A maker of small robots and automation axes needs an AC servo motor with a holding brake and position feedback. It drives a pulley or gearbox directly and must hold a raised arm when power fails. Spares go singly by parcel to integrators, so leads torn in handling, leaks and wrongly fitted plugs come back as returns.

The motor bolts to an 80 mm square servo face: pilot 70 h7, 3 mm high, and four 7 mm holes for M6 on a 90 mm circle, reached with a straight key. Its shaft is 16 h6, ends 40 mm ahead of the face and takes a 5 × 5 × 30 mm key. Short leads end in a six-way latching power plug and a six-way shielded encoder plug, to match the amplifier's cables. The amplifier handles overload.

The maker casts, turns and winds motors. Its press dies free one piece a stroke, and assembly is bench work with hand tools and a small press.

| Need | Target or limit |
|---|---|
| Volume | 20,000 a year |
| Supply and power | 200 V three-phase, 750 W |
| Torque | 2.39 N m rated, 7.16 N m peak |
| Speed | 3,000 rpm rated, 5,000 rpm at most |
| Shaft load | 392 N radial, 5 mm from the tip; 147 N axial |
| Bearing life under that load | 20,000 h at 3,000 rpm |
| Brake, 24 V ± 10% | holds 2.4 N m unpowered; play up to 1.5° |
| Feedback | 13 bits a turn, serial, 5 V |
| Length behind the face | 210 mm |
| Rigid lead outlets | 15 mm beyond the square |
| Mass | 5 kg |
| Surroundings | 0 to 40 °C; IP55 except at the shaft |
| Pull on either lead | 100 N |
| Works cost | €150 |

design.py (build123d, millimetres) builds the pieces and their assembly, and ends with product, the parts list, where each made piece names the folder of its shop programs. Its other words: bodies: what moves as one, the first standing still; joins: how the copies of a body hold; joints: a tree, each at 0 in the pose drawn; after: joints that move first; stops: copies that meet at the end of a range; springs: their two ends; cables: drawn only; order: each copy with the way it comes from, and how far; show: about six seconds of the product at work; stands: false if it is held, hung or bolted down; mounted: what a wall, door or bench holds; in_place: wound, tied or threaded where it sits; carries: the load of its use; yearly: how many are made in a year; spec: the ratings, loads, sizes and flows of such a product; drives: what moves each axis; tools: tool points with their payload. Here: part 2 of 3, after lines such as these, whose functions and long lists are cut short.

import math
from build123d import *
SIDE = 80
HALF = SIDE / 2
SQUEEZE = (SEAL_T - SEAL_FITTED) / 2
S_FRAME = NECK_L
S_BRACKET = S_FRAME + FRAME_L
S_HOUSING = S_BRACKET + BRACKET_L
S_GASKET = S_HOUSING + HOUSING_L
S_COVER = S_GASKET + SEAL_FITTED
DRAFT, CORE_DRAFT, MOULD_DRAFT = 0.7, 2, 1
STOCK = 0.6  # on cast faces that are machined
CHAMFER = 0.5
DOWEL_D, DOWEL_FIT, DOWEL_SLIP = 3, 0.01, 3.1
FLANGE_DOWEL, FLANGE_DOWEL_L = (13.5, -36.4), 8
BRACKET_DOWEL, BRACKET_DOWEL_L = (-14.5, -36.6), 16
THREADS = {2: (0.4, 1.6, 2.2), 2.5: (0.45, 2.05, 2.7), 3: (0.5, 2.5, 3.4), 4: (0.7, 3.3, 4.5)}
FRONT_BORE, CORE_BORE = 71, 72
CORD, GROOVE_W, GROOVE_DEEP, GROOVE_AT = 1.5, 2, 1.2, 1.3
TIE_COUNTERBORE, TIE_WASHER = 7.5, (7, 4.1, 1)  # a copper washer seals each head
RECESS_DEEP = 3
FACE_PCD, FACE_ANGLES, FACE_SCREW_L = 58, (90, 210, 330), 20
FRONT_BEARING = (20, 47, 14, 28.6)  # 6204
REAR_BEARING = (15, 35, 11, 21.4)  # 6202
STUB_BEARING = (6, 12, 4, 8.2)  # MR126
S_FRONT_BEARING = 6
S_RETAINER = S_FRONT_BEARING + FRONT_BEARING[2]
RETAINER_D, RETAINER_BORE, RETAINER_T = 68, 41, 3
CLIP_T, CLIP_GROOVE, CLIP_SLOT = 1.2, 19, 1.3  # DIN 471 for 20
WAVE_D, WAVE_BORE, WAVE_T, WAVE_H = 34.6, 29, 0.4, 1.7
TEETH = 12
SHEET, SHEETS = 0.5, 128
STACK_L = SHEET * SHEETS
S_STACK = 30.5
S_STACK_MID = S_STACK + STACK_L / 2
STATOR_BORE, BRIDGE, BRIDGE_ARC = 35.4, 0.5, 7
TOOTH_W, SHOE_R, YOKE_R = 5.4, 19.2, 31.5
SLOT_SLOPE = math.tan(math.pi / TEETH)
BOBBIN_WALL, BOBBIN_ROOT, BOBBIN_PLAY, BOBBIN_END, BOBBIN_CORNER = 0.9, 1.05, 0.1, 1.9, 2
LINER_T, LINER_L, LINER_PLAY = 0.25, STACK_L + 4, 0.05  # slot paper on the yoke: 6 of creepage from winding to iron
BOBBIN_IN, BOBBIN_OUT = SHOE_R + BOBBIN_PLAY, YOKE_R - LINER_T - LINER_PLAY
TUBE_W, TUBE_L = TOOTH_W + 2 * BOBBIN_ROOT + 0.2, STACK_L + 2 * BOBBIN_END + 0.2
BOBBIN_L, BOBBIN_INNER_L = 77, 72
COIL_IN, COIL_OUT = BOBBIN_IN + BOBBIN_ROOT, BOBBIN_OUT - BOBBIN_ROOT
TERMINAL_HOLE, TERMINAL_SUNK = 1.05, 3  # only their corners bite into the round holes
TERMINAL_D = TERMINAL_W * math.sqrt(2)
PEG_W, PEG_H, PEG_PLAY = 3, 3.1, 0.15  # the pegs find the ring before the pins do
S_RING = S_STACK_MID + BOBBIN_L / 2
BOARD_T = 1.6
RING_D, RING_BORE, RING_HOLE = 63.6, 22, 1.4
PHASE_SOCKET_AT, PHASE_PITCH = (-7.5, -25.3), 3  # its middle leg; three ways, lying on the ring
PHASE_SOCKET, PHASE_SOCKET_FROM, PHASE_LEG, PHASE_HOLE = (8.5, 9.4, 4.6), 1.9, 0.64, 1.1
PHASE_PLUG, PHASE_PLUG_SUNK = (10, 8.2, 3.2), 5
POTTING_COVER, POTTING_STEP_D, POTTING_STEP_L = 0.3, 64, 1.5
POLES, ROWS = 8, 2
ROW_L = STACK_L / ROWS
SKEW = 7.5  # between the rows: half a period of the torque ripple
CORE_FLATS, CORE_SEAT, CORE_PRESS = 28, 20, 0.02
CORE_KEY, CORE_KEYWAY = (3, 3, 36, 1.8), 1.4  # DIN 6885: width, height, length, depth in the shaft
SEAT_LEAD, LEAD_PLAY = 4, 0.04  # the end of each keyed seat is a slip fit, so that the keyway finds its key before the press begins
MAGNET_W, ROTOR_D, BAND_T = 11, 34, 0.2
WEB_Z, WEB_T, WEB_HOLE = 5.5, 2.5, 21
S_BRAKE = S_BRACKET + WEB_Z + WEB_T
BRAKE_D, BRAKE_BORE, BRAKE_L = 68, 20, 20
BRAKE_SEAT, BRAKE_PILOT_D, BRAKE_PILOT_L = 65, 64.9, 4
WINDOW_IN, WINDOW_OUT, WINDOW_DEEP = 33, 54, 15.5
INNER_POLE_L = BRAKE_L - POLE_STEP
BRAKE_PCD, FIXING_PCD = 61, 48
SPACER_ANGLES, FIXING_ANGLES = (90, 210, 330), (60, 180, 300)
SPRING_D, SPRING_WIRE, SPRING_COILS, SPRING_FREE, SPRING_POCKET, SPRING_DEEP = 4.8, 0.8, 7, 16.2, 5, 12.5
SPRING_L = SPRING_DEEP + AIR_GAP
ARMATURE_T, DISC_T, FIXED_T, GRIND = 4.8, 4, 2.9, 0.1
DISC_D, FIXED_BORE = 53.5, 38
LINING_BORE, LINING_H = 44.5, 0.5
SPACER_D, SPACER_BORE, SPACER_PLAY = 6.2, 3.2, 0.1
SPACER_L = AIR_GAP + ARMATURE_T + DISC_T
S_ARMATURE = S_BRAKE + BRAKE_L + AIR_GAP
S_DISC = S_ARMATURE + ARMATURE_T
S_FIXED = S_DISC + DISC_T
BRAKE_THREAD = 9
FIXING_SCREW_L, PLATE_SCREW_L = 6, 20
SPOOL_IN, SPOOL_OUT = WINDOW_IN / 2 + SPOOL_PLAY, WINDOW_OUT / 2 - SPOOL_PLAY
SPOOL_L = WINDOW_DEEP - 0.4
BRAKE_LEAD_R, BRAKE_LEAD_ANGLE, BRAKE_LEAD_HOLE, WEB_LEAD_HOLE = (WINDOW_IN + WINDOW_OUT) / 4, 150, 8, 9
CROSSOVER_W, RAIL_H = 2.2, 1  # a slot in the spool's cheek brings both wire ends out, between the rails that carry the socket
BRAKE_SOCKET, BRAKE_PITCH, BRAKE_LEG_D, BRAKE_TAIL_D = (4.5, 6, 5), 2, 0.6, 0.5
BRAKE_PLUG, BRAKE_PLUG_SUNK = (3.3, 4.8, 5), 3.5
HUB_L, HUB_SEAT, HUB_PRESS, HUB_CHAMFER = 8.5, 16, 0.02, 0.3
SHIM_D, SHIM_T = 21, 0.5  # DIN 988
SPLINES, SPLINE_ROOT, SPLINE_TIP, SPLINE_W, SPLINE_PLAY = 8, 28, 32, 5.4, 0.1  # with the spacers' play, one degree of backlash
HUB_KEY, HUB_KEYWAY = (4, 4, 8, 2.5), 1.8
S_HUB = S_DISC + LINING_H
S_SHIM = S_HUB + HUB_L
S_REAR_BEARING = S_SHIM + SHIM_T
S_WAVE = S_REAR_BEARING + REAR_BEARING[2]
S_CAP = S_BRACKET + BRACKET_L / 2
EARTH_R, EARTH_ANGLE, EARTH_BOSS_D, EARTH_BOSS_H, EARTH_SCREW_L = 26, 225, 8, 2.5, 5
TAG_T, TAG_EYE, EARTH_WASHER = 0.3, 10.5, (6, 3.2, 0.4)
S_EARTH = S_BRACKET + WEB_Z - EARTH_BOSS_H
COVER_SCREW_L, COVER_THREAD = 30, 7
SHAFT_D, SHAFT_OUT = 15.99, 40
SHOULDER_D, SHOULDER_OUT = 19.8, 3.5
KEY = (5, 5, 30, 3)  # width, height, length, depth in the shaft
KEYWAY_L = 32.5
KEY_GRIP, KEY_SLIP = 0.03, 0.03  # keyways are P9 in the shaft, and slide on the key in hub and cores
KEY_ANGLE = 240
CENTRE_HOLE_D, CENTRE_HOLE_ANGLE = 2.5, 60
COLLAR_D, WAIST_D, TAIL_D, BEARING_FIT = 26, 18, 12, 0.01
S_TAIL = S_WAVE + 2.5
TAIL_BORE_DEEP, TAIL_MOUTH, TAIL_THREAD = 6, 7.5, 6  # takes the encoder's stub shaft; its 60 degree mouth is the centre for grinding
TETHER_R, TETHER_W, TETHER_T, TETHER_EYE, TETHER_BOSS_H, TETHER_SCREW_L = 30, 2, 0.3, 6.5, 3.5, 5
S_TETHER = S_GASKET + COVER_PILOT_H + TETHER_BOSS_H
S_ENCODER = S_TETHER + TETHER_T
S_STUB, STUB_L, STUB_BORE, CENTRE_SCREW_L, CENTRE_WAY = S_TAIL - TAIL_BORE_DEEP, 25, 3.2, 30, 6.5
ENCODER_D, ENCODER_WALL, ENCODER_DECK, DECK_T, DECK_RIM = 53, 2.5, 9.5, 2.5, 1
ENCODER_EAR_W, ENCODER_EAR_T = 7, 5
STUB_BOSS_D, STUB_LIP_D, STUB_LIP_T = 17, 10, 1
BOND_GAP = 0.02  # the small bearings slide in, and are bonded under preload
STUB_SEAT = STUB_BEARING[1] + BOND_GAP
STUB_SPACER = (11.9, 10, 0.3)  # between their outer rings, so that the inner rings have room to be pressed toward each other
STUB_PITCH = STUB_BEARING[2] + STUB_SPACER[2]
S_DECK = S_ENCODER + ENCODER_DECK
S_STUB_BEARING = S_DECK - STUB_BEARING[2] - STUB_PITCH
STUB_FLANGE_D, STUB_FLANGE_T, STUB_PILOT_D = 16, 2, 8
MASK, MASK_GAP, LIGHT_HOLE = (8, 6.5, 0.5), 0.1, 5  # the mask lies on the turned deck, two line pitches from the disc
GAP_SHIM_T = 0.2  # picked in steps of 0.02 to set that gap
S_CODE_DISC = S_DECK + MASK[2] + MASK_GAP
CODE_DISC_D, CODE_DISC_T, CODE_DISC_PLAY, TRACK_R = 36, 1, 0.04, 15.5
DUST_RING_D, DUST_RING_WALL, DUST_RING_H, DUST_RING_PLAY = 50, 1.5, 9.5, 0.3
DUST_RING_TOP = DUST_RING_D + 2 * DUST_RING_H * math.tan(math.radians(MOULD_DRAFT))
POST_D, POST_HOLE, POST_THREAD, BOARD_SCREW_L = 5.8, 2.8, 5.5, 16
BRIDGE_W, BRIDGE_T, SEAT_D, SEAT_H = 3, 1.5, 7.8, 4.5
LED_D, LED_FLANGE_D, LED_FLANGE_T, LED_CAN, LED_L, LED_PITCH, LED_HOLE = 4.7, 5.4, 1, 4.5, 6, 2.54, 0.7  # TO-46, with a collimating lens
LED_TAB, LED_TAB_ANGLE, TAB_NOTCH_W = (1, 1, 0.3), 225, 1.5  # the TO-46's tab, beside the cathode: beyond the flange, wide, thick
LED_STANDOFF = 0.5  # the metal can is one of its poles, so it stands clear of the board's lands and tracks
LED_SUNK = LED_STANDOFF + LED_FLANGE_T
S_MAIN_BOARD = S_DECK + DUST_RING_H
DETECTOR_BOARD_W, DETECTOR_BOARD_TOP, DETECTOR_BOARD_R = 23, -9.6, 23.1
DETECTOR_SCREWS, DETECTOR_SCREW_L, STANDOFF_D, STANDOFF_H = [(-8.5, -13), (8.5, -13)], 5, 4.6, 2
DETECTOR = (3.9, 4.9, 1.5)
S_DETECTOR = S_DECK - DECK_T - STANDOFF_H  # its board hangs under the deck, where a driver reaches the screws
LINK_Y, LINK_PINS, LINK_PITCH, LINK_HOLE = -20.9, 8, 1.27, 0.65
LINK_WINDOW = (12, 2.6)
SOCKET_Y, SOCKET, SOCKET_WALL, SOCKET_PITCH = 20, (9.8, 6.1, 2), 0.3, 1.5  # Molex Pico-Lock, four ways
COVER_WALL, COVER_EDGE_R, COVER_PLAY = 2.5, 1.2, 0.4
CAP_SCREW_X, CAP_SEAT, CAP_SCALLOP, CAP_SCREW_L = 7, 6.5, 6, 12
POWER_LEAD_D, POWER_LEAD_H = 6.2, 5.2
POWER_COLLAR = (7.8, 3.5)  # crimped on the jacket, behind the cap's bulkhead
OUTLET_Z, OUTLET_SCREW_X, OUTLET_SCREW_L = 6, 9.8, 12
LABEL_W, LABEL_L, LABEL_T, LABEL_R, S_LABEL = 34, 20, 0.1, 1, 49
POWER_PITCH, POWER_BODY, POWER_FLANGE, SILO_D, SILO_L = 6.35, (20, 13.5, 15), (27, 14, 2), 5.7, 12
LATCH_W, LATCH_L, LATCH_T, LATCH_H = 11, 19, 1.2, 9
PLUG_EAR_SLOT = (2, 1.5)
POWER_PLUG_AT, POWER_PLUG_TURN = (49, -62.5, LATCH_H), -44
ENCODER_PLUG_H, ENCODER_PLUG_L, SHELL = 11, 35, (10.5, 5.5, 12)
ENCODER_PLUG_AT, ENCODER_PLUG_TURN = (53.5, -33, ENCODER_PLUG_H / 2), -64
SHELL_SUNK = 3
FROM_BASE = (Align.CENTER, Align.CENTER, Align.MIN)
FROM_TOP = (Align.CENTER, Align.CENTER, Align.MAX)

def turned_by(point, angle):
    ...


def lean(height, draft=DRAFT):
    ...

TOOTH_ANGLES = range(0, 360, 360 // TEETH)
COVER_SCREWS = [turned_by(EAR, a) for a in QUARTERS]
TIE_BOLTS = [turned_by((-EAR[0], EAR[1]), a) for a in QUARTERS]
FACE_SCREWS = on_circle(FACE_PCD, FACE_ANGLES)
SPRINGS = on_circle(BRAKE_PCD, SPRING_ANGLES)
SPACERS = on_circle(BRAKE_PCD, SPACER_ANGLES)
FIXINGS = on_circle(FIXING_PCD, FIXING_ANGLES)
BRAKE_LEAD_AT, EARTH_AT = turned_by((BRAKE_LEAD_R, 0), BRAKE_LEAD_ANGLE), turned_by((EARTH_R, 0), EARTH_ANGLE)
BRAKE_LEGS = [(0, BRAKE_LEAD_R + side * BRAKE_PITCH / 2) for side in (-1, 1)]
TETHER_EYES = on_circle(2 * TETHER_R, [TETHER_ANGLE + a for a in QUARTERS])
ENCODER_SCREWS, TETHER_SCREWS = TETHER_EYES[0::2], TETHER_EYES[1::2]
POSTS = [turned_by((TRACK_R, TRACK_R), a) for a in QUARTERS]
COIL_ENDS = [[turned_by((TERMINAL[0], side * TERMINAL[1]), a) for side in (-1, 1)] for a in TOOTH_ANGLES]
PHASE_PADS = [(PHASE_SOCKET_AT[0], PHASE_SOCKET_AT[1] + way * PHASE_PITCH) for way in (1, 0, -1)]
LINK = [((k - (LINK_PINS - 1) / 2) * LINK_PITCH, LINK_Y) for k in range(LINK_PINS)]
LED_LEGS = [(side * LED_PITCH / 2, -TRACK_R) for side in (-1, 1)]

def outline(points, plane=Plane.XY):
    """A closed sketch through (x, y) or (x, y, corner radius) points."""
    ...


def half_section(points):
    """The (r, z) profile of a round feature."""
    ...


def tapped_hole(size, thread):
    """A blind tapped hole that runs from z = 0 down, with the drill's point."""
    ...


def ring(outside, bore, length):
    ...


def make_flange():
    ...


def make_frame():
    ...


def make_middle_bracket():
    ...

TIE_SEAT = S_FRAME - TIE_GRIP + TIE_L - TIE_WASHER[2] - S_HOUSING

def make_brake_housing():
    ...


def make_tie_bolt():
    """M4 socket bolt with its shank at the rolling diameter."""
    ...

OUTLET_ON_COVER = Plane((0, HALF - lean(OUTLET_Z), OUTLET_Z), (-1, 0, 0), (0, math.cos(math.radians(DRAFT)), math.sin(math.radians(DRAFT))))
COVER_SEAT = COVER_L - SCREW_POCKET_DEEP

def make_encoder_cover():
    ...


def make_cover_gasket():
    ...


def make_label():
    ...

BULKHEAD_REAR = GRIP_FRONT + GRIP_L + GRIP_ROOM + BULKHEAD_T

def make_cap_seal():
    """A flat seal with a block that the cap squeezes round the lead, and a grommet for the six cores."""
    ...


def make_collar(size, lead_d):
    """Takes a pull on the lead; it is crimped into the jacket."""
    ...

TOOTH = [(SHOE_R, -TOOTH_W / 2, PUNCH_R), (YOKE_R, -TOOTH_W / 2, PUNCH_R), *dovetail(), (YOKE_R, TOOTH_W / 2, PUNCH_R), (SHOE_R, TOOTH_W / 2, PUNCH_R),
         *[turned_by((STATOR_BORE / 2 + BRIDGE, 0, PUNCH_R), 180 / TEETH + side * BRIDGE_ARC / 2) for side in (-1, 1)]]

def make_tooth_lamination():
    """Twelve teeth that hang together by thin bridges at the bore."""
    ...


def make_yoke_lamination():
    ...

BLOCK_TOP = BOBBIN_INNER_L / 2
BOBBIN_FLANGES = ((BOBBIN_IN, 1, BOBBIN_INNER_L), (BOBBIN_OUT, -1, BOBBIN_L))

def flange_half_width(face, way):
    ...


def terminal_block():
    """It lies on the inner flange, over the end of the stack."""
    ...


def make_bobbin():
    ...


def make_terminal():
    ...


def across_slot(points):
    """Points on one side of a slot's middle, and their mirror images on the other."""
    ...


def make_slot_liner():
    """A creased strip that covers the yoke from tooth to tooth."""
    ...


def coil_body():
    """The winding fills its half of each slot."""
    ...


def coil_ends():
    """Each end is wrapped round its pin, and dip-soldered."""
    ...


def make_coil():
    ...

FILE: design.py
def ring_section():
    """With a notch for each bobbin's peg."""
    with BuildSketch() as section:
        Circle(RING_D / 2)
        with PolarLocations(COIL_OUT - PEG_PLAY, TEETH):
            RectangleRounded(2 * PEG_W, PEG_W + 2 * PEG_PLAY, 0.5, align=(Align.MIN, Align.CENTER), mode=Mode.SUBTRACT)
    return section.sketch


def make_connection_ring():
    with BuildPart() as board:
        extrude(ring_section(), BOARD_T)
        Hole(RING_BORE / 2)
        with Locations(*[end for ends in COIL_ENDS for end in ends]):
            Hole(RING_HOLE / 2)
        with Locations(*PHASE_PADS):
            Hole(PHASE_HOLE / 2)
    return board.part


PHASE_MOUTH = PHASE_SOCKET_FROM + PHASE_SOCKET[0]
PHASE_PLUG_REAR = PHASE_MOUTH - PHASE_PLUG_SUNK + PHASE_PLUG[0]


def make_phase_plug():
    """One bevelled edge is its key."""
    long, wide, high = PHASE_PLUG
    low, top = (PHASE_SOCKET[2] - high) / 2, (PHASE_SOCKET[2] + high) / 2
    with BuildPart() as plug:
        extrude(outline([(-wide / 2, low), (wide / 2, low), (wide / 2, top - 0.8), (wide / 2 - 0.8, top), (-wide / 2, top)], Plane.YZ.offset(PHASE_PLUG_REAR)), -long)
    return plug.part


def make_phase_socket():
    """It lies on the ring, z = 0, and opens toward +x."""
    with BuildPart() as socket:
        with Locations((PHASE_SOCKET_FROM, 0)):
            Box(*PHASE_SOCKET, align=(Align.MIN, Align.CENTER, Align.MIN))
        add(make_phase_plug(), mode=Mode.SUBTRACT)
        high, leg = PHASE_SOCKET[2] / 2, PHASE_LEG / 2
        bent = [(-leg, -BOARD_T), (leg, -BOARD_T), (leg, high - leg), (PHASE_SOCKET_FROM, high - leg), (PHASE_SOCKET_FROM, high + leg), (-leg, high + leg)]
        for way in (-1, 0, 1):
            extrude(outline(bent, Plane.XZ.offset(way * PHASE_PITCH)), leg, both=True)
    return socket.part


def make_potting():
    """Resin round both winding heads and in the slots; it insulates the coils and leads their heat to the frame.

    It is poured round a plain mandrel, which fills the stator's bore up to the ring and draws out forward.
    """
    stack, head, bore = STACK_L / 2, BOBBIN_L / 2, STATOR_BORE / 2
    with BuildPart() as potting:
        revolve(half_section([(bore, -head - POTTING_COVER), (FRONT_BORE / 2, -head - POTTING_COVER), (FRONT_BORE / 2, -stack), (bore, -stack)]), Axis.Z)
        revolve(half_section([(bore, stack), (CORE_BORE / 2, stack), (CORE_BORE / 2, head - POTTING_STEP_L), (POTTING_STEP_D / 2, head - POTTING_STEP_L),
                              (POTTING_STEP_D / 2, head), (bore, head)]), Axis.Z)
        slot = across_slot([TOOTH[-2][:2], (BOBBIN_IN, TUBE_W / 2 - 0.5), (BOBBIN_OUT - 0.5, TUBE_W / 2 - 0.5), (YOKE_R - LINER_T, (YOKE_R - LINER_T) * SLOT_SLOPE)])
        for angle in TOOTH_ANGLES:
            extrude(outline([turned_by(p, angle) for p in slot]), stack, both=True)
        with BuildPart(mode=Mode.PRIVATE) as wound:
            for face, way, length in BOBBIN_FLANGES:
                half = flange_half_width(face, way)
                with BuildSketch(Plane.YZ.offset(face)):
                    RectangleRounded(2 * half, length, half - 2.5)
                extrude(amount=way * BOBBIN_ROOT)
            add([coil_body(), coil_ends(), terminal_block()])
            with Locations(*[(x, y, BLOCK_TOP) for x, y in COIL_ENDS[0]]):
                Cylinder(TERMINAL_D / 2, head - BLOCK_TOP, align=FROM_BASE)
        with PolarLocations(0, TEETH):
            add(wound.part, mode=Mode.SUBTRACT)
            add(make_slot_liner(), mode=Mode.SUBTRACT)
    return potting.part


# ---------------------------------------------------------------- rotor: the keyways lie toward +x

def step(diameter, station, way, size=CHAMFER):
    """A chamfered outer corner of the shaft; way is where the metal lies."""
    corner = [(diameter / 2 - size, station), (diameter / 2, station + way * size)]
    return corner[::way]


FRONT_SEAT_D, REAR_SEAT_D = FRONT_BEARING[0] + BEARING_FIT, REAR_BEARING[0] + BEARING_FIT
CORE_SEAT_D, HUB_SEAT_D = CORE_SEAT + CORE_PRESS, HUB_SEAT + HUB_PRESS
S_CLIP = S_FRONT_BEARING - CLIP_SLOT
S_CORE_END = S_STACK + STACK_L
SHAFT_FRONT = [*step(SHAFT_D, -SHAFT_OUT, 1), (SHAFT_D / 2, -SHOULDER_OUT), *step(SHOULDER_D, -SHOULDER_OUT, 1, 0.3), (SHOULDER_D / 2, S_FRONT_BEARING),
               *step(FRONT_SEAT_D, S_FRONT_BEARING, 1, 0.1)[1:], (FRONT_SEAT_D / 2, S_RETAINER), *step(COLLAR_D, S_RETAINER, 1, 0.3)]
CORE_LEAD_D, HUB_LEAD_D = CORE_SEAT - LEAD_PLAY, HUB_SEAT - LEAD_PLAY
S_CORE_LEAD, S_HUB_LEAD = S_CORE_END - SEAT_LEAD, S_SHIM - SEAT_LEAD
SHAFT_REAR = [*step(COLLAR_D, S_STACK, -1, 0.3), (CORE_SEAT_D / 2, S_STACK), (CORE_SEAT_D / 2, S_CORE_LEAD), (CORE_LEAD_D / 2, S_CORE_LEAD + CHAMFER), (CORE_LEAD_D / 2, S_CORE_END),
              (WAIST_D / 2, S_CORE_END + 1.5), *step(WAIST_D, S_HUB, -1, 0.1), (HUB_SEAT_D / 2, S_HUB), (HUB_SEAT_D / 2, S_HUB_LEAD), (HUB_LEAD_D / 2, S_HUB_LEAD + CHAMFER),
              (HUB_LEAD_D / 2, S_SHIM - CHAMFER), (REAR_SEAT_D / 2, S_SHIM), (REAR_SEAT_D / 2, S_WAVE), (TAIL_D / 2, S_TAIL)]
CENTRE_SLOPE = math.tan(math.radians(CENTRE_HOLE_ANGLE / 2))
CENTRE_HOLE_DEEP = CENTRE_HOLE_D / 2 / CENTRE_SLOPE
TAIL_BORE = [(TAIL_MOUTH / 2, S_TAIL), (STUB_BEARING[0] / 2, S_TAIL - (TAIL_MOUTH - STUB_BEARING[0]) / 2 / CENTRE_SLOPE), (STUB_BEARING[0] / 2, S_STUB)]
S_HUB_KEY, S_CORE_KEY = S_HUB + HUB_L / 2, S_CORE_END - CHAMFER - CORE_KEY[2] / 2
SUNK_KEYS = [(CORE_KEY, CORE_SEAT, S_CORE_KEY), (HUB_KEY, HUB_SEAT, S_HUB_KEY)]


def make_shaft():
    with BuildPart() as shaft:
        revolve(half_section([(0, CENTRE_HOLE_DEEP - SHAFT_OUT), (CENTRE_HOLE_D / 2, -SHAFT_OUT), *SHAFT_FRONT, *SHAFT_REAR, *TAIL_BORE, (0, S_STUB)]), Axis.Z)
        with Locations((0, 0, S_CLIP)):
            add(ring(COLLAR_D, CLIP_GROOVE, CLIP_SLOT), mode=Mode.SUBTRACT)
        with BuildSketch(Plane.YZ.offset(SHAFT_D / 2 - KEY[3])):
            with Locations((0, -SHAFT_OUT)):
                SlotOverall(2 * KEYWAY_L, KEY[0] - KEY_GRIP, rotation=90)  # open at the tip
        extrude(amount=KEY[3], mode=Mode.SUBTRACT)
        for (width, height, length, deep), seat, station in SUNK_KEYS:
            with BuildSketch(Plane.YZ.offset(seat / 2 - deep)):
                with Locations((0, station)):
                    SlotOverall(length, width - KEY_GRIP, rotation=90)
            extrude(amount=height, mode=Mode.SUBTRACT)
        with Locations((0, 0, S_STUB)):
            add(tapped_hole(3, TAIL_THREAD), mode=Mode.SUBTRACT)
    return shaft.part


def make_retainer():
    """Clamps the front bearing's outer ring."""
    with BuildPart() as retainer:
        add(ring(RETAINER_D, RETAINER_BORE, RETAINER_T))
        with Locations(*FACE_SCREWS):
            Hole(3 / 2)
    return retainer.part


def core_section():
    with BuildSketch() as section:
        RegularPolygon(CORE_FLATS / 2, POLES, major_radius=False, rotation=180 / POLES + SKEW / 2)
        fillet(section.vertices(), 0.6)
    return section.sketch


def bore_with_lead_ins(diameter, length, size=CHAMFER):
    """A bore for a press fit, chamfered at both ends."""
    r = diameter / 2
    return [(0, 0), (r + size, 0), (r, size), (r, length - size), (r + size, length), (0, length)]


def keyway(key, bore, deep):
    with BuildSketch() as section:
        Rectangle(bore / 2 + deep, key[0] + KEY_SLIP, align=(Align.MIN, Align.CENTER))
        fillet(section.vertices().group_by(Axis.X)[-1], 0.15)
    return section.sketch


def make_rotor_core():
    """One flat for each magnet. The flats stand half the skew from the keyway, and the second core goes on reversed."""
    with BuildPart() as core:
        extrude(core_section(), ROW_L)
        revolve(half_section(bore_with_lead_ins(CORE_SEAT, ROW_L)), Axis.Z, mode=Mode.SUBTRACT)
        extrude(keyway(CORE_KEY, CORE_SEAT, CORE_KEYWAY), ROW_L, mode=Mode.SUBTRACT)
    return core.part


def make_magnet():
    with BuildPart() as magnet:
        with BuildSketch():
            Circle(ROTOR_D / 2)
            with Locations((CORE_FLATS / 2, 0)):
                Rectangle(ROTOR_D, MAGNET_W, align=(Align.MIN, Align.CENTER), mode=Mode.INTERSECT)
        extrude(amount=ROW_L)
    return magnet.part


def make_band():
    return ring(ROTOR_D + 2 * BAND_T, ROTOR_D, STACK_L)


# ---------------------------------------------------------------- brake

YOKE_T = BRAKE_L - WINDOW_DEEP
BRAKE_PILOT = [*step(BRAKE_PILOT_D, 0, 1), (BRAKE_PILOT_D / 2, BRAKE_PILOT_L), (BRAKE_D / 2, BRAKE_PILOT_L)]
BRAKE_POLES = [(BRAKE_D / 2, BRAKE_L), (WINDOW_OUT / 2, BRAKE_L), (WINDOW_OUT / 2, YOKE_T), (WINDOW_IN / 2, YOKE_T), (WINDOW_IN / 2, INNER_POLE_L), (BRAKE_BORE / 2, INNER_POLE_L)]


def make_brake_body():
    with BuildPart() as body:
        revolve(half_section([(BRAKE_BORE / 2, 0), *BRAKE_PILOT, *BRAKE_POLES]), Axis.Z)
        with Locations(*[(x, y, BRAKE_L) for x, y in SPRINGS]):
            Hole(SPRING_POCKET / 2, SPRING_DEEP)
        with Locations(*[(x, y, BRAKE_L) for x, y in SPACERS]):
            add(tapped_hole(3, BRAKE_THREAD), mode=Mode.SUBTRACT)
        with Locations(*FIXINGS):
            Hole(3 / 2)
        with Locations(BRAKE_LEAD_AT):
            Hole(BRAKE_LEAD_HOLE / 2)
    return body.part


# Spool, coil, socket and potting are drawn with their terminals toward +y, and the window's floor at z = 0.
WINDING_FROM, WINDING_IN, WINDING_OUT = BOBBIN_WALL + 0.2, SPOOL_IN + BOBBIN_ROOT, SPOOL_OUT - 0.5


def crossover():
    with BuildPart() as slot:
        with Locations((0, WINDING_IN, -RAIL_H)):
            Box(CROSSOVER_W, SPOOL_OUT - WINDING_IN, RAIL_H + WINDING_FROM, align=(Align.CENTER, Align.MIN, Align.MIN))
    return slot.part


def make_brake_spool():
    with BuildPart() as spool:
        revolve(half_section([(SPOOL_IN, 0), (SPOOL_OUT, 0), (SPOOL_OUT, BOBBIN_WALL), (WINDING_IN, WINDING_FROM), (WINDING_IN, SPOOL_L - WINDING_FROM), (SPOOL_OUT, SPOOL_L - BOBBIN_WALL),
                              (SPOOL_OUT, SPOOL_L), (SPOOL_IN + lean(SPOOL_L), SPOOL_L)]), Axis.Z)
        with Locations((0, BRAKE_LEAD_R)):
            Box(*BRAKE_SOCKET[:2], RAIL_H, align=FROM_TOP)
        add(crossover(), mode=Mode.SUBTRACT)
    return spool.part


def make_brake_coil():
    """Its start and its finish are twisted threefold, led along the slot and wrapped round the socket's legs."""
    lift = (WINDING_FROM - BRAKE_TAIL_D) / 2
    with BuildPart() as coil:
        with Locations((0, 0, WINDING_FROM)):
            add(ring(2 * WINDING_OUT, 2 * WINDING_IN, SPOOL_L - 2 * WINDING_FROM))
        for (_, leg), end in zip(BRAKE_LEGS, (WINDING_IN + BRAKE_TAIL_D, WINDING_OUT - BRAKE_TAIL_D)):
            with Locations((0, leg)):
                Cylinder(BRAKE_LEG_D / 2 + BRAKE_TAIL_D, RAIL_H)
            with Locations((0, (leg + end) / 2, lift)):
                Box(BRAKE_TAIL_D, abs(end - leg), BRAKE_TAIL_D, align=FROM_BASE)
            with Locations((0, end, lift)):
                Box(BRAKE_TAIL_D, BRAKE_TAIL_D, WINDING_FROM - lift, align=FROM_BASE)
            with Locations((0, leg)):
                Cylinder(BRAKE_LEG_D / 2 + 0.02, RAIL_H, mode=Mode.SUBTRACT)
    return coil.part


BRAKE_PLUG_REAR = BRAKE_PLUG_SUNK - BRAKE_PLUG[2] - BRAKE_SOCKET[2] - RAIL_H


def make_brake_plug():
    """One bevelled edge is its key."""
    x, y = BRAKE_PLUG[0] / 2, BRAKE_PLUG[1] / 2
    section = [(-x, -y), (x, -y), (x, y - 0.6), (x - 0.6, y), (-x, y)]
    with BuildPart() as plug:
        extrude(outline([(u, BRAKE_LEAD_R + v) for u, v in section], Plane.XY.offset(BRAKE_PLUG_REAR)), BRAKE_PLUG[2])
    return plug.part


def make_brake_socket():
    with BuildPart() as socket:
        with Locations((0, BRAKE_LEAD_R, -RAIL_H)):
            Box(*BRAKE_SOCKET, align=FROM_TOP)
        add(make_brake_plug(), mode=Mode.SUBTRACT)
        with Locations(*[(x, y, -RAIL_H) for x, y in BRAKE_LEGS]):
            Cylinder(BRAKE_LEG_D / 2, 1.5 * RAIL_H, align=FROM_BASE)
    return socket.part


def make_brake_potting():
    """Resin round the winding, over its ends and round the socket's foot."""
    with BuildPart() as potting:
        with Locations((0, 0, BOBBIN_WALL)):
            add(ring(WINDOW_OUT, 2 * WINDING_OUT, SPOOL_L - 2 * BOBBIN_WALL))
        with Locations((0, WINDING_IN)):
            Box(CROSSOVER_W, SPOOL_OUT - WINDING_IN, WINDING_FROM, align=(Align.CENTER, Align.MIN, Align.MIN))
        with Locations((0, BRAKE_LEAD_R)):
            Cylinder(BRAKE_LEAD_HOLE / 2, RAIL_H + BRAKE_SOCKET[2] - BRAKE_PLUG_SUNK, align=FROM_TOP)
        add([make_brake_spool(), make_brake_coil(), make_brake_socket()], mode=Mode.SUBTRACT)
    return potting.part


def make_brake_spring():
    return ring(SPRING_D, SPRING_D - 2 * SPRING_WIRE, SPRING_L)


def notched_plate(bore, thickness, notch):
    """A brake plate with a notch from its rim to each spacer."""
    with BuildPart() as plate:
        add(ring(BRAKE_D, bore, thickness))
        with BuildSketch():
            with PolarLocations(BRAKE_PCD / 2 + SPACER_D / 2, len(SPACER_ANGLES), SPACER_ANGLES[0]):
                SlotCenterToCenter(SPACER_D, notch)
        extrude(amount=thickness, mode=Mode.SUBTRACT)
    return plate.part


def make_armature():
    """It rides on the spacers, which take its torque."""
    return notched_plate(BRAKE_BORE, ARMATURE_T, SPACER_D + SPACER_PLAY)


def splines(play=0):
    """Straight-sided splines."""
    with BuildSketch() as section:
        Circle(SPLINE_TIP / 2 + 2 * play)
        with BuildSketch(mode=Mode.INTERSECT):
            Circle(SPLINE_ROOT / 2 + 2 * play)
            with PolarLocations(SPLINE_ROOT / 2, SPLINES):
                Rectangle(SPLINE_ROOT / 2, SPLINE_W + 2 * play)
        fillet(section.vertices(), 0.5)
    return section.sketch


def make_friction_disc():
    """Only its raised rim rubs."""
    with BuildPart() as disc:
        add(ring(DISC_D, LINING_BORE, DISC_T))
        with Locations((0, 0, LINING_H)):
            Cylinder(LINING_BORE / 2, DISC_T - 2 * LINING_H, align=FROM_BASE)
        extrude(splines(SPLINE_PLAY), DISC_T, mode=Mode.SUBTRACT)
    return disc.part


def make_fixed_plate():
    return notched_plate(FIXED_BORE, FIXED_T, THREADS[3][2])


def make_spacer():
    return ring(SPACER_D, SPACER_BORE, SPACER_L)


def make_brake_hub():
    with BuildPart() as hub:
        extrude(splines(), HUB_L)
        land = SPLINE_TIP / 2 - 0.15
        revolve(half_section([(land - CHAMFER, HUB_L), (land, HUB_L - CHAMFER), (SPLINE_TIP, HUB_L - CHAMFER), (SPLINE_TIP, HUB_L)]), Axis.Z, mode=Mode.SUBTRACT)  # leads into the disc
        revolve(half_section(bore_with_lead_ins(HUB_SEAT, HUB_L, HUB_CHAMFER)), Axis.Z, mode=Mode.SUBTRACT)
        extrude(keyway(HUB_KEY, HUB_SEAT, HUB_KEYWAY), HUB_L, mode=Mode.SUBTRACT)
    return hub.part


# ---------------------------------------------------------------- encoder

ENCODER_TOP = ENCODER_DECK + DECK_RIM
STUB_SEAT_FROM = S_STUB_BEARING - S_ENCODER
DECK_UNDER = ENCODER_DECK - DECK_T
ENCODER_RECESS = [((DUST_RING_D + DUST_RING_PLAY) / 2, ENCODER_TOP), ((DUST_RING_D + DUST_RING_PLAY) / 2, ENCODER_DECK), (STUB_SEAT / 2 + 0.3, ENCODER_DECK),
                  (STUB_SEAT / 2, ENCODER_DECK - 0.3), (STUB_SEAT / 2, STUB_SEAT_FROM), (STUB_LIP_D / 2, STUB_SEAT_FROM)]


def encoder_housing_casting():
    with BuildPart() as casting:
        with BuildSketch():
            Circle(ENCODER_D / 2)
        extrude(amount=ENCODER_TOP, taper=1)
        with BuildSketch():
            SlotCenterPoint((0, 0), TETHER_SCREWS[0], ENCODER_EAR_W)
        extrude(amount=ENCODER_EAR_T, taper=CORE_DRAFT)
        skirt, boss, recess = ENCODER_D / 2 - ENCODER_WALL, STUB_SEAT_FROM - STUB_LIP_T, ENCODER_RECESS[0][0] - STOCK
        revolve(half_section([(0, 0), (skirt, 0), (skirt - 0.3, DECK_UNDER, 0.8), (STUB_BOSS_D / 2 + 0.3, DECK_UNDER, 0.8), (STUB_BOSS_D / 2, boss, 0.8), (STUB_LIP_D / 2 - STOCK, boss),
                              (STUB_LIP_D / 2 - 0.1, ENCODER_DECK + STOCK), (recess - 0.1, ENCODER_DECK + STOCK), (recess, ENCODER_TOP), (0, ENCODER_TOP)]), Axis.Z, mode=Mode.SUBTRACT)
        for places, diameter, height in ((POSTS, POST_D + 0.8, POST_THREAD - DECK_T), (DETECTOR_SCREWS, STANDOFF_D, STANDOFF_H)):
            with BuildSketch(Plane.XY.offset(DECK_UNDER + 0.5)):
                with Locations(*places):
                    Circle(diameter / 2)
            extrude(amount=-height - 0.5, taper=3)
    return casting.part


def make_encoder_housing():
    with BuildPart() as housing:
        add(encoder_housing_casting())
        revolve(half_section([(0, ENCODER_TOP), *ENCODER_RECESS, (STUB_LIP_D / 2, 0), (0, 0)]), Axis.Z, mode=Mode.SUBTRACT)
        for places, size in ((TETHER_SCREWS, 3), (POSTS, 2.5), (DETECTOR_SCREWS, 2)):
            with Locations(*places):
                Hole(size / 2)
        with Locations((0, -TRACK_R)):
            Hole(LIGHT_HOLE / 2)
        with BuildSketch(Plane.XY.offset(ENCODER_DECK)):
            with Locations((0, LINK_Y)):
                SlotOverall(*LINK_WINDOW)  # for the pin strip
        extrude(amount=-DECK_T, mode=Mode.SUBTRACT)
    return housing.part


def tether_edge(side):
    """The outer (1) or inner (-1) edge of the ring with its four eyes."""
    with BuildSketch() as edge:
        Circle(TETHER_R + side * TETHER_W / 2)
        with Locations(*TETHER_EYES):
            Circle(TETHER_EYE / 2, mode=Mode.ADD if side > 0 else Mode.SUBTRACT)
        fillet([v for v in edge.vertices() if any(abs(math.dist((v.X, v.Y), eye) - TETHER_EYE / 2) < 1e-4 for eye in TETHER_EYES)
                and abs(math.hypot(v.X, v.Y) - TETHER_R - side * TETHER_W / 2) < 1e-4], TETHER_W)
    return edge.sketch


def make_tether():
    """Stiff against turning, but it follows the shaft's run-out and its growth when warm."""
    with BuildPart() as tether:
        extrude(tether_edge(1), TETHER_T)
        extrude(tether_edge(-1), TETHER_T, mode=Mode.SUBTRACT)
        with Locations(*TETHER_EYES):
            Hole(THREADS[3][2] / 2)
    return tether.part


STUB_D = STUB_BEARING[0] - BOND_GAP
STUB_SHANK = S_DECK + GAP_SHIM_T - S_STUB
STUB_FACE = S_CODE_DISC + CODE_DISC_T - S_STUB
STUB_FRONT = [*step(STUB_D, 0, 1, 0.3), (STUB_D / 2, STUB_SHANK), *step(STUB_PILOT_D, STUB_SHANK, 1, 0.1), (STUB_PILOT_D / 2, STUB_FACE), (STUB_FLANGE_D / 2, STUB_FACE)]
STUB_REAR = [(STUB_FLANGE_D / 2, STUB_FACE + STUB_FLANGE_T), (STUB_PILOT_D / 2, STUB_FACE + STUB_FLANGE_T), *step(STUB_PILOT_D, STUB_L, -1, 0.3)]


def make_stub_shaft():
    """Hollow: the centre screw draws it on the floor of the motor shaft's bore."""
    with BuildPart() as stub:
        revolve(half_section([(STUB_BORE / 2, 0), *STUB_FRONT, *STUB_REAR, (STUB_BORE / 2, STUB_L)]), Axis.Z)
    return stub.part


def make_code_disc():
    return ring(CODE_DISC_D, STUB_PILOT_D + CODE_DISC_PLAY, CODE_DISC_T)


def tab_notch():
    """Room for the emitter's tab, which keys its poles."""
    with BuildPart() as notch:
        with Locations(Pos(0, -TRACK_R, DUST_RING_H) * Rot(0, 0, LED_TAB_ANGLE)):
            Box(SEAT_D / 2 + 0.3, TAB_NOTCH_W, LED_SUNK, align=(Align.MIN, Align.CENTER, Align.MAX))
    return notch.part


def make_dust_ring():
    """Carries the main board, and the emitter on a bridge behind the disc."""
    top = Plane.XY.offset(DUST_RING_H)
    with BuildPart() as dust_ring:
        with BuildSketch(top):
            Circle(DUST_RING_TOP / 2)
        extrude(amount=-DUST_RING_H, taper=MOULD_DRAFT)
        with BuildSketch(top):
            Circle(DUST_RING_D / 2 - DUST_RING_WALL)
            with Locations(*POSTS):
                Circle(POST_D / 2, mode=Mode.SUBTRACT)
        extrude(amount=-DUST_RING_H, taper=-MOULD_DRAFT, mode=Mode.SUBTRACT)
        with BuildSketch(top):
            with Locations((0, -TRACK_R)):
                Rectangle(2 * TRACK_R, BRIDGE_W)
        extrude(amount=-BRIDGE_T)
        with BuildSketch(top):
            with Locations((0, -TRACK_R)):
                Circle(SEAT_D / 2)
        extrude(amount=-SEAT_H, taper=MOULD_DRAFT)
        with Locations((0, -TRACK_R, DUST_RING_H)):
            CounterBoreHole(LED_D / 2 + 0.05, LED_FLANGE_D / 2 + 0.1, LED_SUNK)
        add(tab_notch(), mode=Mode.SUBTRACT)
        with BuildSketch(top):
            with Locations(*POSTS):
                Circle(POST_HOLE / 2 + 0.1)
        extrude(amount=-DUST_RING_H, taper=MOULD_DRAFT / 2, mode=Mode.SUBTRACT)
    return dust_ring.part

def make_detector_board():
    with BuildPart() as board:
        with BuildSketch():
            Circle(DETECTOR_BOARD_R)
            with Locations((0, DETECTOR_BOARD_TOP)):
                Rectangle(DETECTOR_BOARD_W, DETECTOR_BOARD_R, align=(Align.CENTER, Align.MAX), mode=Mode.INTERSECT)
        extrude(amount=BOARD_T)
        with Locations(*DETECTOR_SCREWS):
            Hole(THREADS[2][2] / 2)
        with Locations(*LINK):
            Hole(LINK_HOLE / 2)
    return board.part


def make_main_board():
    with BuildPart() as board:
        add(ring(DUST_RING_D, CENTRE_WAY, BOARD_T))
        with Locations(*POSTS):
            Hole(THREADS[2.5][2] / 2)
        with Locations(*LINK):
            Hole(LINK_HOLE / 2)
        with Locations(*LED_LEGS):
            Hole(LED_HOLE / 2)
    return board.part


def make_detector():
    with BuildPart() as chip:
        Box(*DETECTOR, align=FROM_BASE)
        with GridLocations(DETECTOR[0] + 1, 1.27, 2, 4):
            Box(1.1, 0.4, 0.25, align=FROM_BASE)
    return chip.part


def make_slit_mask():
    with BuildPart() as mask:
        Box(*MASK, align=FROM_BASE)
    return mask.part


def make_emitter():
    with BuildPart() as led:
        revolve(half_section([(0, 0), (LED_FLANGE_D / 2, 0), (LED_FLANGE_D / 2, LED_FLANGE_T), (LED_D / 2, LED_FLANGE_T), (LED_D / 2, LED_CAN), (0, LED_CAN)]), Axis.Z)
        with Locations((0, 0, LED_L)):
            Sphere(LED_D / 2 - 0.2, align=FROM_TOP)
        with Locations(Rot(0, 0, -LED_TAB_ANGLE)):
            Box(LED_FLANGE_D / 2 + LED_TAB[0], *LED_TAB[1:], align=(Align.MIN, Align.CENTER, Align.MIN))
        with GridLocations(LED_PITCH, 0, 2, 1):
            Cylinder(0.45 / 2, LED_STANDOFF + BOARD_T + 1, align=FROM_TOP)
    return led.part


def make_pin_strip():
    """Stands on the detector board, z = 0, and reaches through the main board."""
    with BuildPart() as strip:
        Box(LINK_PINS * LINK_PITCH, 2.1, 1.5, align=FROM_BASE)
        with Locations((0, 0, -BOARD_T - 0.4)):
            with GridLocations(LINK_PITCH, 0, LINK_PINS, 1):
                Box(0.4, 0.4, S_MAIN_BOARD - S_DETECTOR + 2 * BOARD_T + 1.4, align=FROM_BASE)
    return strip.part


BOARD_PLUG_FROM, BOARD_PLUG_L = 1.2 - SOCKET[1] / 2, 6.5


def make_board_plug():
    with BuildPart() as plug:
        with Locations((0, BOARD_PLUG_FROM, SOCKET_WALL)):
            Box(SOCKET[0] - 2, BOARD_PLUG_L, SOCKET[2] - 2 * SOCKET_WALL, align=(Align.CENTER, Align.MIN, Align.MIN))
    return plug.part


def make_board_socket():
    with BuildPart() as socket:
        Box(*SOCKET, align=FROM_BASE)
        add(make_board_plug(), mode=Mode.SUBTRACT)
    return socket.part


# ---------------------------------------------------------------- plugs: the lead enters at the origin, and they point to -y

def make_power_plug():
    wide, high, long = POWER_BODY
    with BuildPart() as plug:
        with BuildSketch(Plane.XZ):
            RectangleRounded(POWER_FLANGE[0], POWER_FLANGE[1], 0.8)
            with GridLocations((POWER_FLANGE[0] + wide) / 2, 0, 2, 1):
                Rectangle(*PLUG_EAR_SLOT, mode=Mode.SUBTRACT)
        extrude(amount=POWER_FLANGE[2])
        with BuildSketch(Plane.XZ):
            RectangleRounded(wide, high, 2)
        extrude(amount=POWER_FLANGE[2] + long)
        with BuildSketch(Plane.XZ):
            with GridLocations(POWER_PITCH, POWER_PITCH, 3, 2):
                Circle(SILO_D / 2)
        extrude(amount=POWER_FLANGE[2] + long + SILO_L)
        with BuildSketch(Plane.XZ.offset(POWER_FLANGE[2] + long)):
            with GridLocations(POWER_PITCH, POWER_PITCH, 3, 2):
                Circle(SILO_D / 2 - 0.7)
        extrude(amount=SILO_L, mode=Mode.SUBTRACT)
        for way in (1, -1):  # a latch on each side
            under = LATCH_H - LATCH_T
            latch = [(0, high / 2), (0, LATCH_H, 0.5), (-LATCH_L, LATCH_H, 0.5), (-LATCH_L, under), (-4, under), (-4, high / 2)]
            extrude(outline([(p[0], way * p[1], *p[2:]) for p in latch], Plane.YZ), LATCH_W / 2, both=True)
    return plug.part


def make_encoder_plug():
    half = [(6, 0, 1), (6.5, -9), (7.5, -9.5), (7.5, -15), (9.5, -17, 1), (9.5, -26, 1), (8.5, -27), (8.5, -ENCODER_PLUG_L, 0.8)]
    with BuildPart() as plug:
        extrude(outline(half + [(-p[0], *p[1:]) for p in half[::-1]]), ENCODER_PLUG_H / 2, both=True)
        with Locations((0, -ENCODER_PLUG_L, 0)):
            Box(SHELL[0], 2 * SHELL_SUNK, SHELL[1], mode=Mode.SUBTRACT)
        with Locations(*[(side * 9.5, y, 0) for side in (-1, 1) for y in (-19.5, -21.5, -23.5)]):
            Box(0.8, 0.8, ENCODER_PLUG_H - 3, mode=Mode.SUBTRACT)  # grooves in the release buttons
    return plug.part


def shell_section(wall):
    x, z = SHELL[0] / 2 - wall, SHELL[1] / 2 - wall
    return outline([(x, z, 0.5), (1.5 - x, z), (-x, z - 1.5), (-x, 1.5 - z), (1.5 - x, -z), (x, -z, 0.5)], Plane.XZ.offset(ENCODER_PLUG_L - SHELL_SUNK))


def make_plug_shell():
    with BuildPart() as shell:
        extrude(shell_section(0), SHELL[2])
        extrude(shell_section(0.3), SHELL[2], mode=Mode.SUBTRACT)
    return shell.part


def make_plug_insert():
    with BuildPart() as insert:
        extrude(shell_section(0.3), SHELL[2])
        with Locations((0.4, SHELL_SUNK - ENCODER_PLUG_L - SHELL[2], 0)):
            Box(6.5, 10, 1.8, mode=Mode.SUBTRACT)
    return insert.part


# ---------------------------------------------------------------- standard parts

def make_cap_screw(size, length):
    """ISO 4762."""
    head, key = {3: (5.5, 2.5)}[size]
    tip = 0.12 * size
    with BuildPart() as screw:
        revolve(half_section([(0, -length), (size / 2 - tip, -length), (size / 2, tip - length), (size / 2, 0), (head / 2, 0), (head / 2, 0.9 * size), (head / 2 - 0.1 * size, size), (0, size)]), Axis.Z)
        with BuildSketch(Plane.XY.offset(size)):
            RegularPolygon(key / 2, 6, major_radius=False)
        extrude(amount=-0.55 * size, mode=Mode.SUBTRACT)
    return screw.part


def make_pan_screw(size, length):
    """ISO 7045."""
    head, high = {2: (4, 1.6), 2.5: (5, 2.1), 3: (5.6, 2.4)}[size]
    tip = 0.12 * size
    with BuildPart() as screw:
        revolve(half_section([(0, -length), (size / 2 - tip, -length), (size / 2, tip - length), (size / 2, 0), (head / 2, 0), (head / 2, high, 0.55 * high), (0, high)]), Axis.Z)
        with Locations((0, 0, high)):
            for angle in (0, 90):
                Box(size, 0.22 * size, 0.6 * high, rotation=(0, 0, angle), align=FROM_TOP, mode=Mode.SUBTRACT)
    return screw.part


def make_dowel(length):
    """ISO 2338."""
    with BuildPart() as pin:
        Cylinder((DOWEL_D + DOWEL_FIT) / 2, length, align=FROM_BASE)
        chamfer(pin.edges().filter_by(GeomType.CIRCLE), 0.3)
    return pin.part


def ball_track(bearing, play=0):
    bore, outside, width, land = bearing
    with BuildPart() as track:
        with Locations((0, 0, width / 2)):
            Torus((bore + outside) / 4, (outside - bore) / 7 + play)
    return track.part


def make_inner_ring(bearing):
    """With its raceway."""
    bore, outside, width, land = bearing
    with BuildPart() as race:
        add(ring(land, bore, width))
        chamfer(race.edges().filter_by(GeomType.CIRCLE).sort_by(SortBy.RADIUS)[:2], min(0.3, bore / 30))
        add(ball_track(bearing, 0.04), mode=Mode.SUBTRACT)
    return race.part


def make_outer_ring(bearing):
    bore, outside, width, land = bearing
    with BuildPart() as race:
        add(ring(outside, land + 0.03 * bore, width))
        chamfer(race.edges().filter_by(GeomType.CIRCLE).sort_by(SortBy.RADIUS)[-2:], min(0.3, bore / 30))
        add(ball_track(bearing))
    return race.part


def make_o_ring(bore):
    with BuildPart() as o_ring:
        Torus((bore - CORD) / 2, CORD / 2)
    return o_ring.part


def make_key(size):
    """DIN 6885 A; it stands on x = 0 and lies along z."""
    width, height, length, deep = size
    with BuildPart() as key:
        with BuildSketch(Plane.YZ):
            SlotOverall(length, width, rotation=90)
        extrude(amount=height)
        chamfer(key.faces().sort_by(Axis.X)[0].edges() + key.faces().sort_by(Axis.X)[-1].edges(), 0.25)
    return key.part


def make_circlip():
    """DIN 471, 20 x 1.2."""
    inner, back, lug, gap, hole = CLIP_GROOVE / 2, 2.6, 4, 3.6, 2
    across = (gap + lug) / 2
    with BuildPart() as clip:
        with BuildSketch() as flat:
            with Locations((0, 0.2 * back)):
                Circle(inner + 0.8 * back)
            with Locations((-across, -0.6 * inner), (across, -0.6 * inner)):
                Rectangle(lug, inner + lug, align=(Align.CENTER, Align.MAX))
            Circle(inner + lug, mode=Mode.INTERSECT)
            Circle(inner, mode=Mode.SUBTRACT)
            Rectangle(gap, inner + 2 * lug, align=(Align.CENTER, Align.MAX), mode=Mode.SUBTRACT)
            fillet(flat.vertices(), 0.15 * back)
            down = math.sqrt((inner + lug - hole) ** 2 - across**2)
            with Locations((-across, -down), (across, -down)):
                Circle(hole / 2, mode=Mode.SUBTRACT)
        extrude(amount=CLIP_T)
    return clip.part


def wave_edge(diameter):
    wave = (WAVE_H - WAVE_T) / 2
    return Edge.make_spline([turned_by((diameter / 2, 0, wave + wave * math.cos(math.radians(3 * a))), a) for a in range(0, 360, 10)], periodic=True)


def make_wave_washer():
    with BuildPart() as washer:
        extrude(Face.make_surface_from_curves(wave_edge(WAVE_BORE), wave_edge(WAVE_D)), WAVE_T, dir=(0, 0, 1))
    return washer.part


def make_earth_tag():
    with BuildPart() as tag:
        with BuildSketch():
            Circle(5.5 / 2)
            with Locations((0, TAG_EYE / 2)):
                SlotCenterToCenter(TAG_EYE, 3, rotation=90)
            Circle(3.2 / 2, mode=Mode.SUBTRACT)
            with Locations((0, TAG_EYE)):
                Circle(1.4 / 2, mode=Mode.SUBTRACT)
        extrude(amount=TAG_T)
    return tag.part


# ---------------------------------------------------------------- places

MOTOR = Location(Plane((0, 0, HALF), (-1, 0, 0), (0, 1, 0)))
FORWARD = Rot(180, 0, 0)


def at(station, place=(0, 0)):
    return MOTOR * Pos(*place, station)


def on_rotor(station, angle=0):
    return at(station) * Rot(0, 0, KEY_ANGLE + angle)


def pole_angles(row):
    return [pole * 360 / POLES + SKEW / 2 - row * SKEW for pole in range(POLES)]


CAP = Pos(0, S_CAP, SIDE)
OUTLET = at(S_COVER) * Location(OUTLET_ON_COVER)
POWER_PLUG = Pos(*POWER_PLUG_AT) * Rot(0, 0, POWER_PLUG_TURN)
ENCODER_PLUG = Pos(*ENCODER_PLUG_AT) * Rot(0, 0, ENCODER_PLUG_TURN)
RING_MID = GROOVE_AT + GROOVE_W / 2
S_BOARD_BACK = S_MAIN_BOARD + BOARD_T
S_SPRING = S_BRAKE + BRAKE_L - SPRING_DEEP
SPOOL = at(S_BRAKE + YOKE_T) * Rot(0, 0, BRAKE_LEAD_ANGLE - 90)
PHASE_SOCKET_PLACE = at(S_RING + BOARD_T, PHASE_SOCKET_AT)
EARTH_TAG = at(S_EARTH - TAG_T, EARTH_AT) * Rot(0, 0, EARTH_ANGLE - 180)
ENCODER_COLLAR_TOP = -COVER_WALL - 0.15

if __name__ == "__main__":
    tooth_lamination, yoke_lamination, bobbin, coil = make_tooth_lamination(), make_yoke_lamination(), make_bobbin(), make_coil()
    terminal, slot_liner = make_terminal(), make_slot_liner()
    rotor_core, magnet, spring, spacer = make_rotor_core(), make_magnet(), make_brake_spring(), make_spacer()
    o_ring, stub_inner, stub_outer = make_o_ring(CORE_BORE), make_inner_ring(STUB_BEARING), make_outer_ring(STUB_BEARING)
    tie_bolt, face_screw, cover_screw = make_tie_bolt(), make_pan_screw(3, FACE_SCREW_L), make_cap_screw(3, COVER_SCREW_L)
    fixing_screw, plate_screw, tether_screw = make_cap_screw(3, FIXING_SCREW_L), make_cap_screw(3, PLATE_SCREW_L), make_pan_screw(3, TETHER_SCREW_L)
    board_screw, detector_screw = make_pan_screw(2.5, BOARD_SCREW_L), make_pan_screw(2, DETECTOR_SCREW_L)
    cap_screw, outlet_screw, tie_washer = make_cap_screw(3, CAP_SCREW_L), make_cap_screw(3, OUTLET_SCREW_L), ring(*TIE_WASHER)
    assembly = Compound(children=[
        at(S_FRAME) * make_frame(),  # Frame-1
        at(0) * make_flange(),  # Flange-1
        at(S_BRACKET) * make_middle_bracket(),  # Middle bracket-1
        at(S_HOUSING) * make_brake_housing(),  # Brake housing-1
        at(S_GASKET - SQUEEZE) * make_cover_gasket(),  # Cover gasket-1
        at(S_COVER) * make_encoder_cover(),  # Encoder cover-1
        at(S_FRAME + RING_MID) * make_o_ring(FRONT_BORE),  # Flange O-ring-1
        *[at(s) * o_ring for s in (S_BRACKET - RING_MID, S_HOUSING + RING_MID)],  # Bracket O-ring
        at(S_FRAME - FLANGE_DOWEL_L / 2, FLANGE_DOWEL) * make_dowel(FLANGE_DOWEL_L),  # Flange dowel-1
        at(S_CAP - BRACKET_DOWEL_L / 2, BRACKET_DOWEL) * make_dowel(BRACKET_DOWEL_L),  # Bracket dowel-1
        *[at(S_HOUSING + TIE_SEAT, p) * tie_washer for p in TIE_BOLTS],  # Tie washer
        *[at(S_HOUSING + TIE_SEAT + TIE_WASHER[2], p) * tie_bolt for p in TIE_BOLTS],  # Tie bolt
        *[at(S_COVER + COVER_SEAT, p) * cover_screw for p in COVER_SCREWS],  # Cover screw
        Pos(0, S_LABEL, SIDE) * make_label(),  # Label-1
        *[at(S_STACK + k * SHEET) * tooth_lamination for k in range(SHEETS)],  # Tooth lamination
        *[at(S_STACK + k * SHEET) * yoke_lamination for k in range(SHEETS)],  # Yoke lamination
        *[at(S_STACK_MID) * Rot(0, 0, a) * bobbin for a in TOOTH_ANGLES],  # Bobbin
        *[at(S_STACK_MID) * Rot(0, 0, a) * coil for a in TOOTH_ANGLES],  # Stator coil
        *[at(S_STACK_MID + BLOCK_TOP - TERMINAL_SUNK) * Rot(0, 0, a) * Pos(*p) * terminal for a in TOOTH_ANGLES for p in COIL_ENDS[0]],  # Terminal pin
        *[at(S_STACK_MID) * Rot(0, 0, a) * slot_liner for a in TOOTH_ANGLES],  # Slot liner
        at(S_RING) * make_connection_ring(),  # Connection ring-1
        PHASE_SOCKET_PLACE * make_phase_socket(),  # Phase socket-1
        PHASE_SOCKET_PLACE * make_phase_plug(),  # Phase plug-1
        at(S_STACK_MID) * make_potting(),  # Potting-1
        on_rotor(0) * make_shaft(),  # Shaft-1
        on_rotor(KEYWAY_L - SHAFT_OUT - KEY[2] / 2) * Pos(SHAFT_D / 2 - KEY[3]) * make_key(KEY),  # Shaft key-1
        on_rotor(S_CORE_KEY) * Pos(CORE_SEAT / 2 - CORE_KEY[3]) * make_key(CORE_KEY),  # Core key-1
        *[place * rotor_core for place in (on_rotor(S_STACK), on_rotor(S_CORE_END) * FORWARD)],  # Rotor core
        *[on_rotor(S_STACK + k * ROW_L, angle) * magnet for k in range(ROWS) for angle in pole_angles(k)],  # Rotor magnet
        on_rotor(S_STACK) * make_band(),  # Magnet band-1
        at(S_FRONT_BEARING) * make_inner_ring(FRONT_BEARING),  # Front bearing inner ring-1
        at(S_FRONT_BEARING) * make_outer_ring(FRONT_BEARING),  # Front bearing outer ring-1
        on_rotor(S_FRONT_BEARING - CLIP_T) * make_circlip(),  # Circlip-1
        at(S_RETAINER) * make_retainer(),  # Bearing retainer-1
        *[at(RECESS_DEEP, p) * FORWARD * face_screw for p in FACE_SCREWS],  # Retainer screw
        at(S_REAR_BEARING) * make_inner_ring(REAR_BEARING),  # Rear bearing inner ring-1
        at(S_REAR_BEARING) * make_outer_ring(REAR_BEARING),  # Rear bearing outer ring-1
        at(S_WAVE) * make_wave_washer(),  # Wave washer-1
        at(S_BRAKE) * make_brake_body(),  # Brake body-1
        SPOOL * make_brake_spool(),  # Brake spool-1
        SPOOL * make_brake_coil(),  # Brake coil-1
        SPOOL * make_brake_socket(),  # Brake socket-1
        SPOOL * make_brake_plug(),  # Brake plug-1
        SPOOL * make_brake_potting(),  # Brake potting-1
        *[at(S_SPRING, p) * spring for p in SPRINGS],  # Brake spring
        at(S_ARMATURE) * make_armature(),  # Armature-1
        on_rotor(S_DISC) * make_friction_disc(),  # Friction disc-1
        *[at(S_BRAKE + BRAKE_L, p) * spacer for p in SPACERS],  # Brake spacer
        at(S_FIXED) * make_fixed_plate(),  # Fixed plate-1
        *[at(S_FIXED + FIXED_T, p) * plate_screw for p in SPACERS],  # Plate screw
        *[at(S_BRAKE - WEB_T, p) * FORWARD * fixing_screw for p in FIXINGS],  # Brake screw
        on_rotor(S_HUB) * make_brake_hub(),  # Brake hub-1
        on_rotor(S_SHIM) * ring(SHIM_D, REAR_BEARING[0] + 0.1, SHIM_T),  # Shim ring-1
        on_rotor(S_HUB_KEY) * Pos(HUB_SEAT / 2 - HUB_KEY[3]) * make_key(HUB_KEY),  # Hub key-1
        EARTH_TAG * make_earth_tag(),  # Earth tag-1
        at(S_EARTH - TAG_T - EARTH_WASHER[2], EARTH_AT) * ring(*EARTH_WASHER),  # Earth washer-1
        at(S_EARTH - TAG_T - EARTH_WASHER[2], EARTH_AT) * FORWARD * make_pan_screw(3, EARTH_SCREW_L),  # Earth screw-1
        at(S_TETHER) * make_tether(),  # Tether-1
        at(S_ENCODER) * make_encoder_housing(),  # Encoder housing-1
        *[at(S_TETHER, p) * FORWARD * tether_screw for p in TETHER_SCREWS],  # Tether screw
        *[at(S_ENCODER, p) * tether_screw for p in ENCODER_SCREWS],  # Encoder screw
        *[at(S_STUB_BEARING + k * STUB_PITCH) * stub_inner for k in range(2)],  # Encoder bearing inner ring
        *[at(S_STUB_BEARING + k * STUB_PITCH) * stub_outer for k in range(2)],  # Encoder bearing outer ring
        at(S_STUB_BEARING + STUB_BEARING[2]) * ring(*STUB_SPACER),  # Bearing spacer-1
        on_rotor(S_STUB) * make_stub_shaft(),  # Stub shaft-1
        on_rotor(S_STUB + STUB_L) * make_cap_screw(3, CENTRE_SCREW_L),  # Centre screw-1
        on_rotor(S_DECK) * ring(STUB_PILOT_D, STUB_BEARING[0] + 0.05, GAP_SHIM_T),  # Gap shim-1
        on_rotor(S_CODE_DISC) * make_code_disc(),  # Code disc-1
        at(S_DETECTOR - BOARD_T) * make_detector_board(),  # Detector board-1
        *[at(S_DETECTOR - BOARD_T, p) * FORWARD * detector_screw for p in DETECTOR_SCREWS],  # Detector screw
        at(S_DETECTOR, (0, -TRACK_R)) * make_detector(),  # Photo detector-1
        at(S_DECK, (0, -TRACK_R)) * make_slit_mask(),  # Slit mask-1
        at(S_DETECTOR, (0, LINK_Y)) * make_pin_strip(),  # Pin strip-1
        at(S_DECK) * make_dust_ring(),  # Dust ring-1
        at(S_MAIN_BOARD - LED_STANDOFF, (0, -TRACK_R)) * FORWARD * make_emitter(),  # Emitter-1
        at(S_MAIN_BOARD) * make_main_board(),  # Main board-1
        *[at(S_BOARD_BACK, p) * board_screw for p in POSTS],  # Board screw
        at(S_BOARD_BACK, (0, SOCKET_Y)) * make_board_socket(),  # Board socket-1
        at(S_BOARD_BACK, (0, SOCKET_Y)) * make_board_plug(),  # Board plug-1
        CAP * Pos(0, BULKHEAD_REAR + 0.05, POWER_LEAD_H) * Rot(-90, 0, 0) * make_collar(POWER_COLLAR, POWER_LEAD_D),  # Power collar-1
        CAP * Pos(0, 0, -SQUEEZE) * make_cap_seal(),  # Cap seal-1
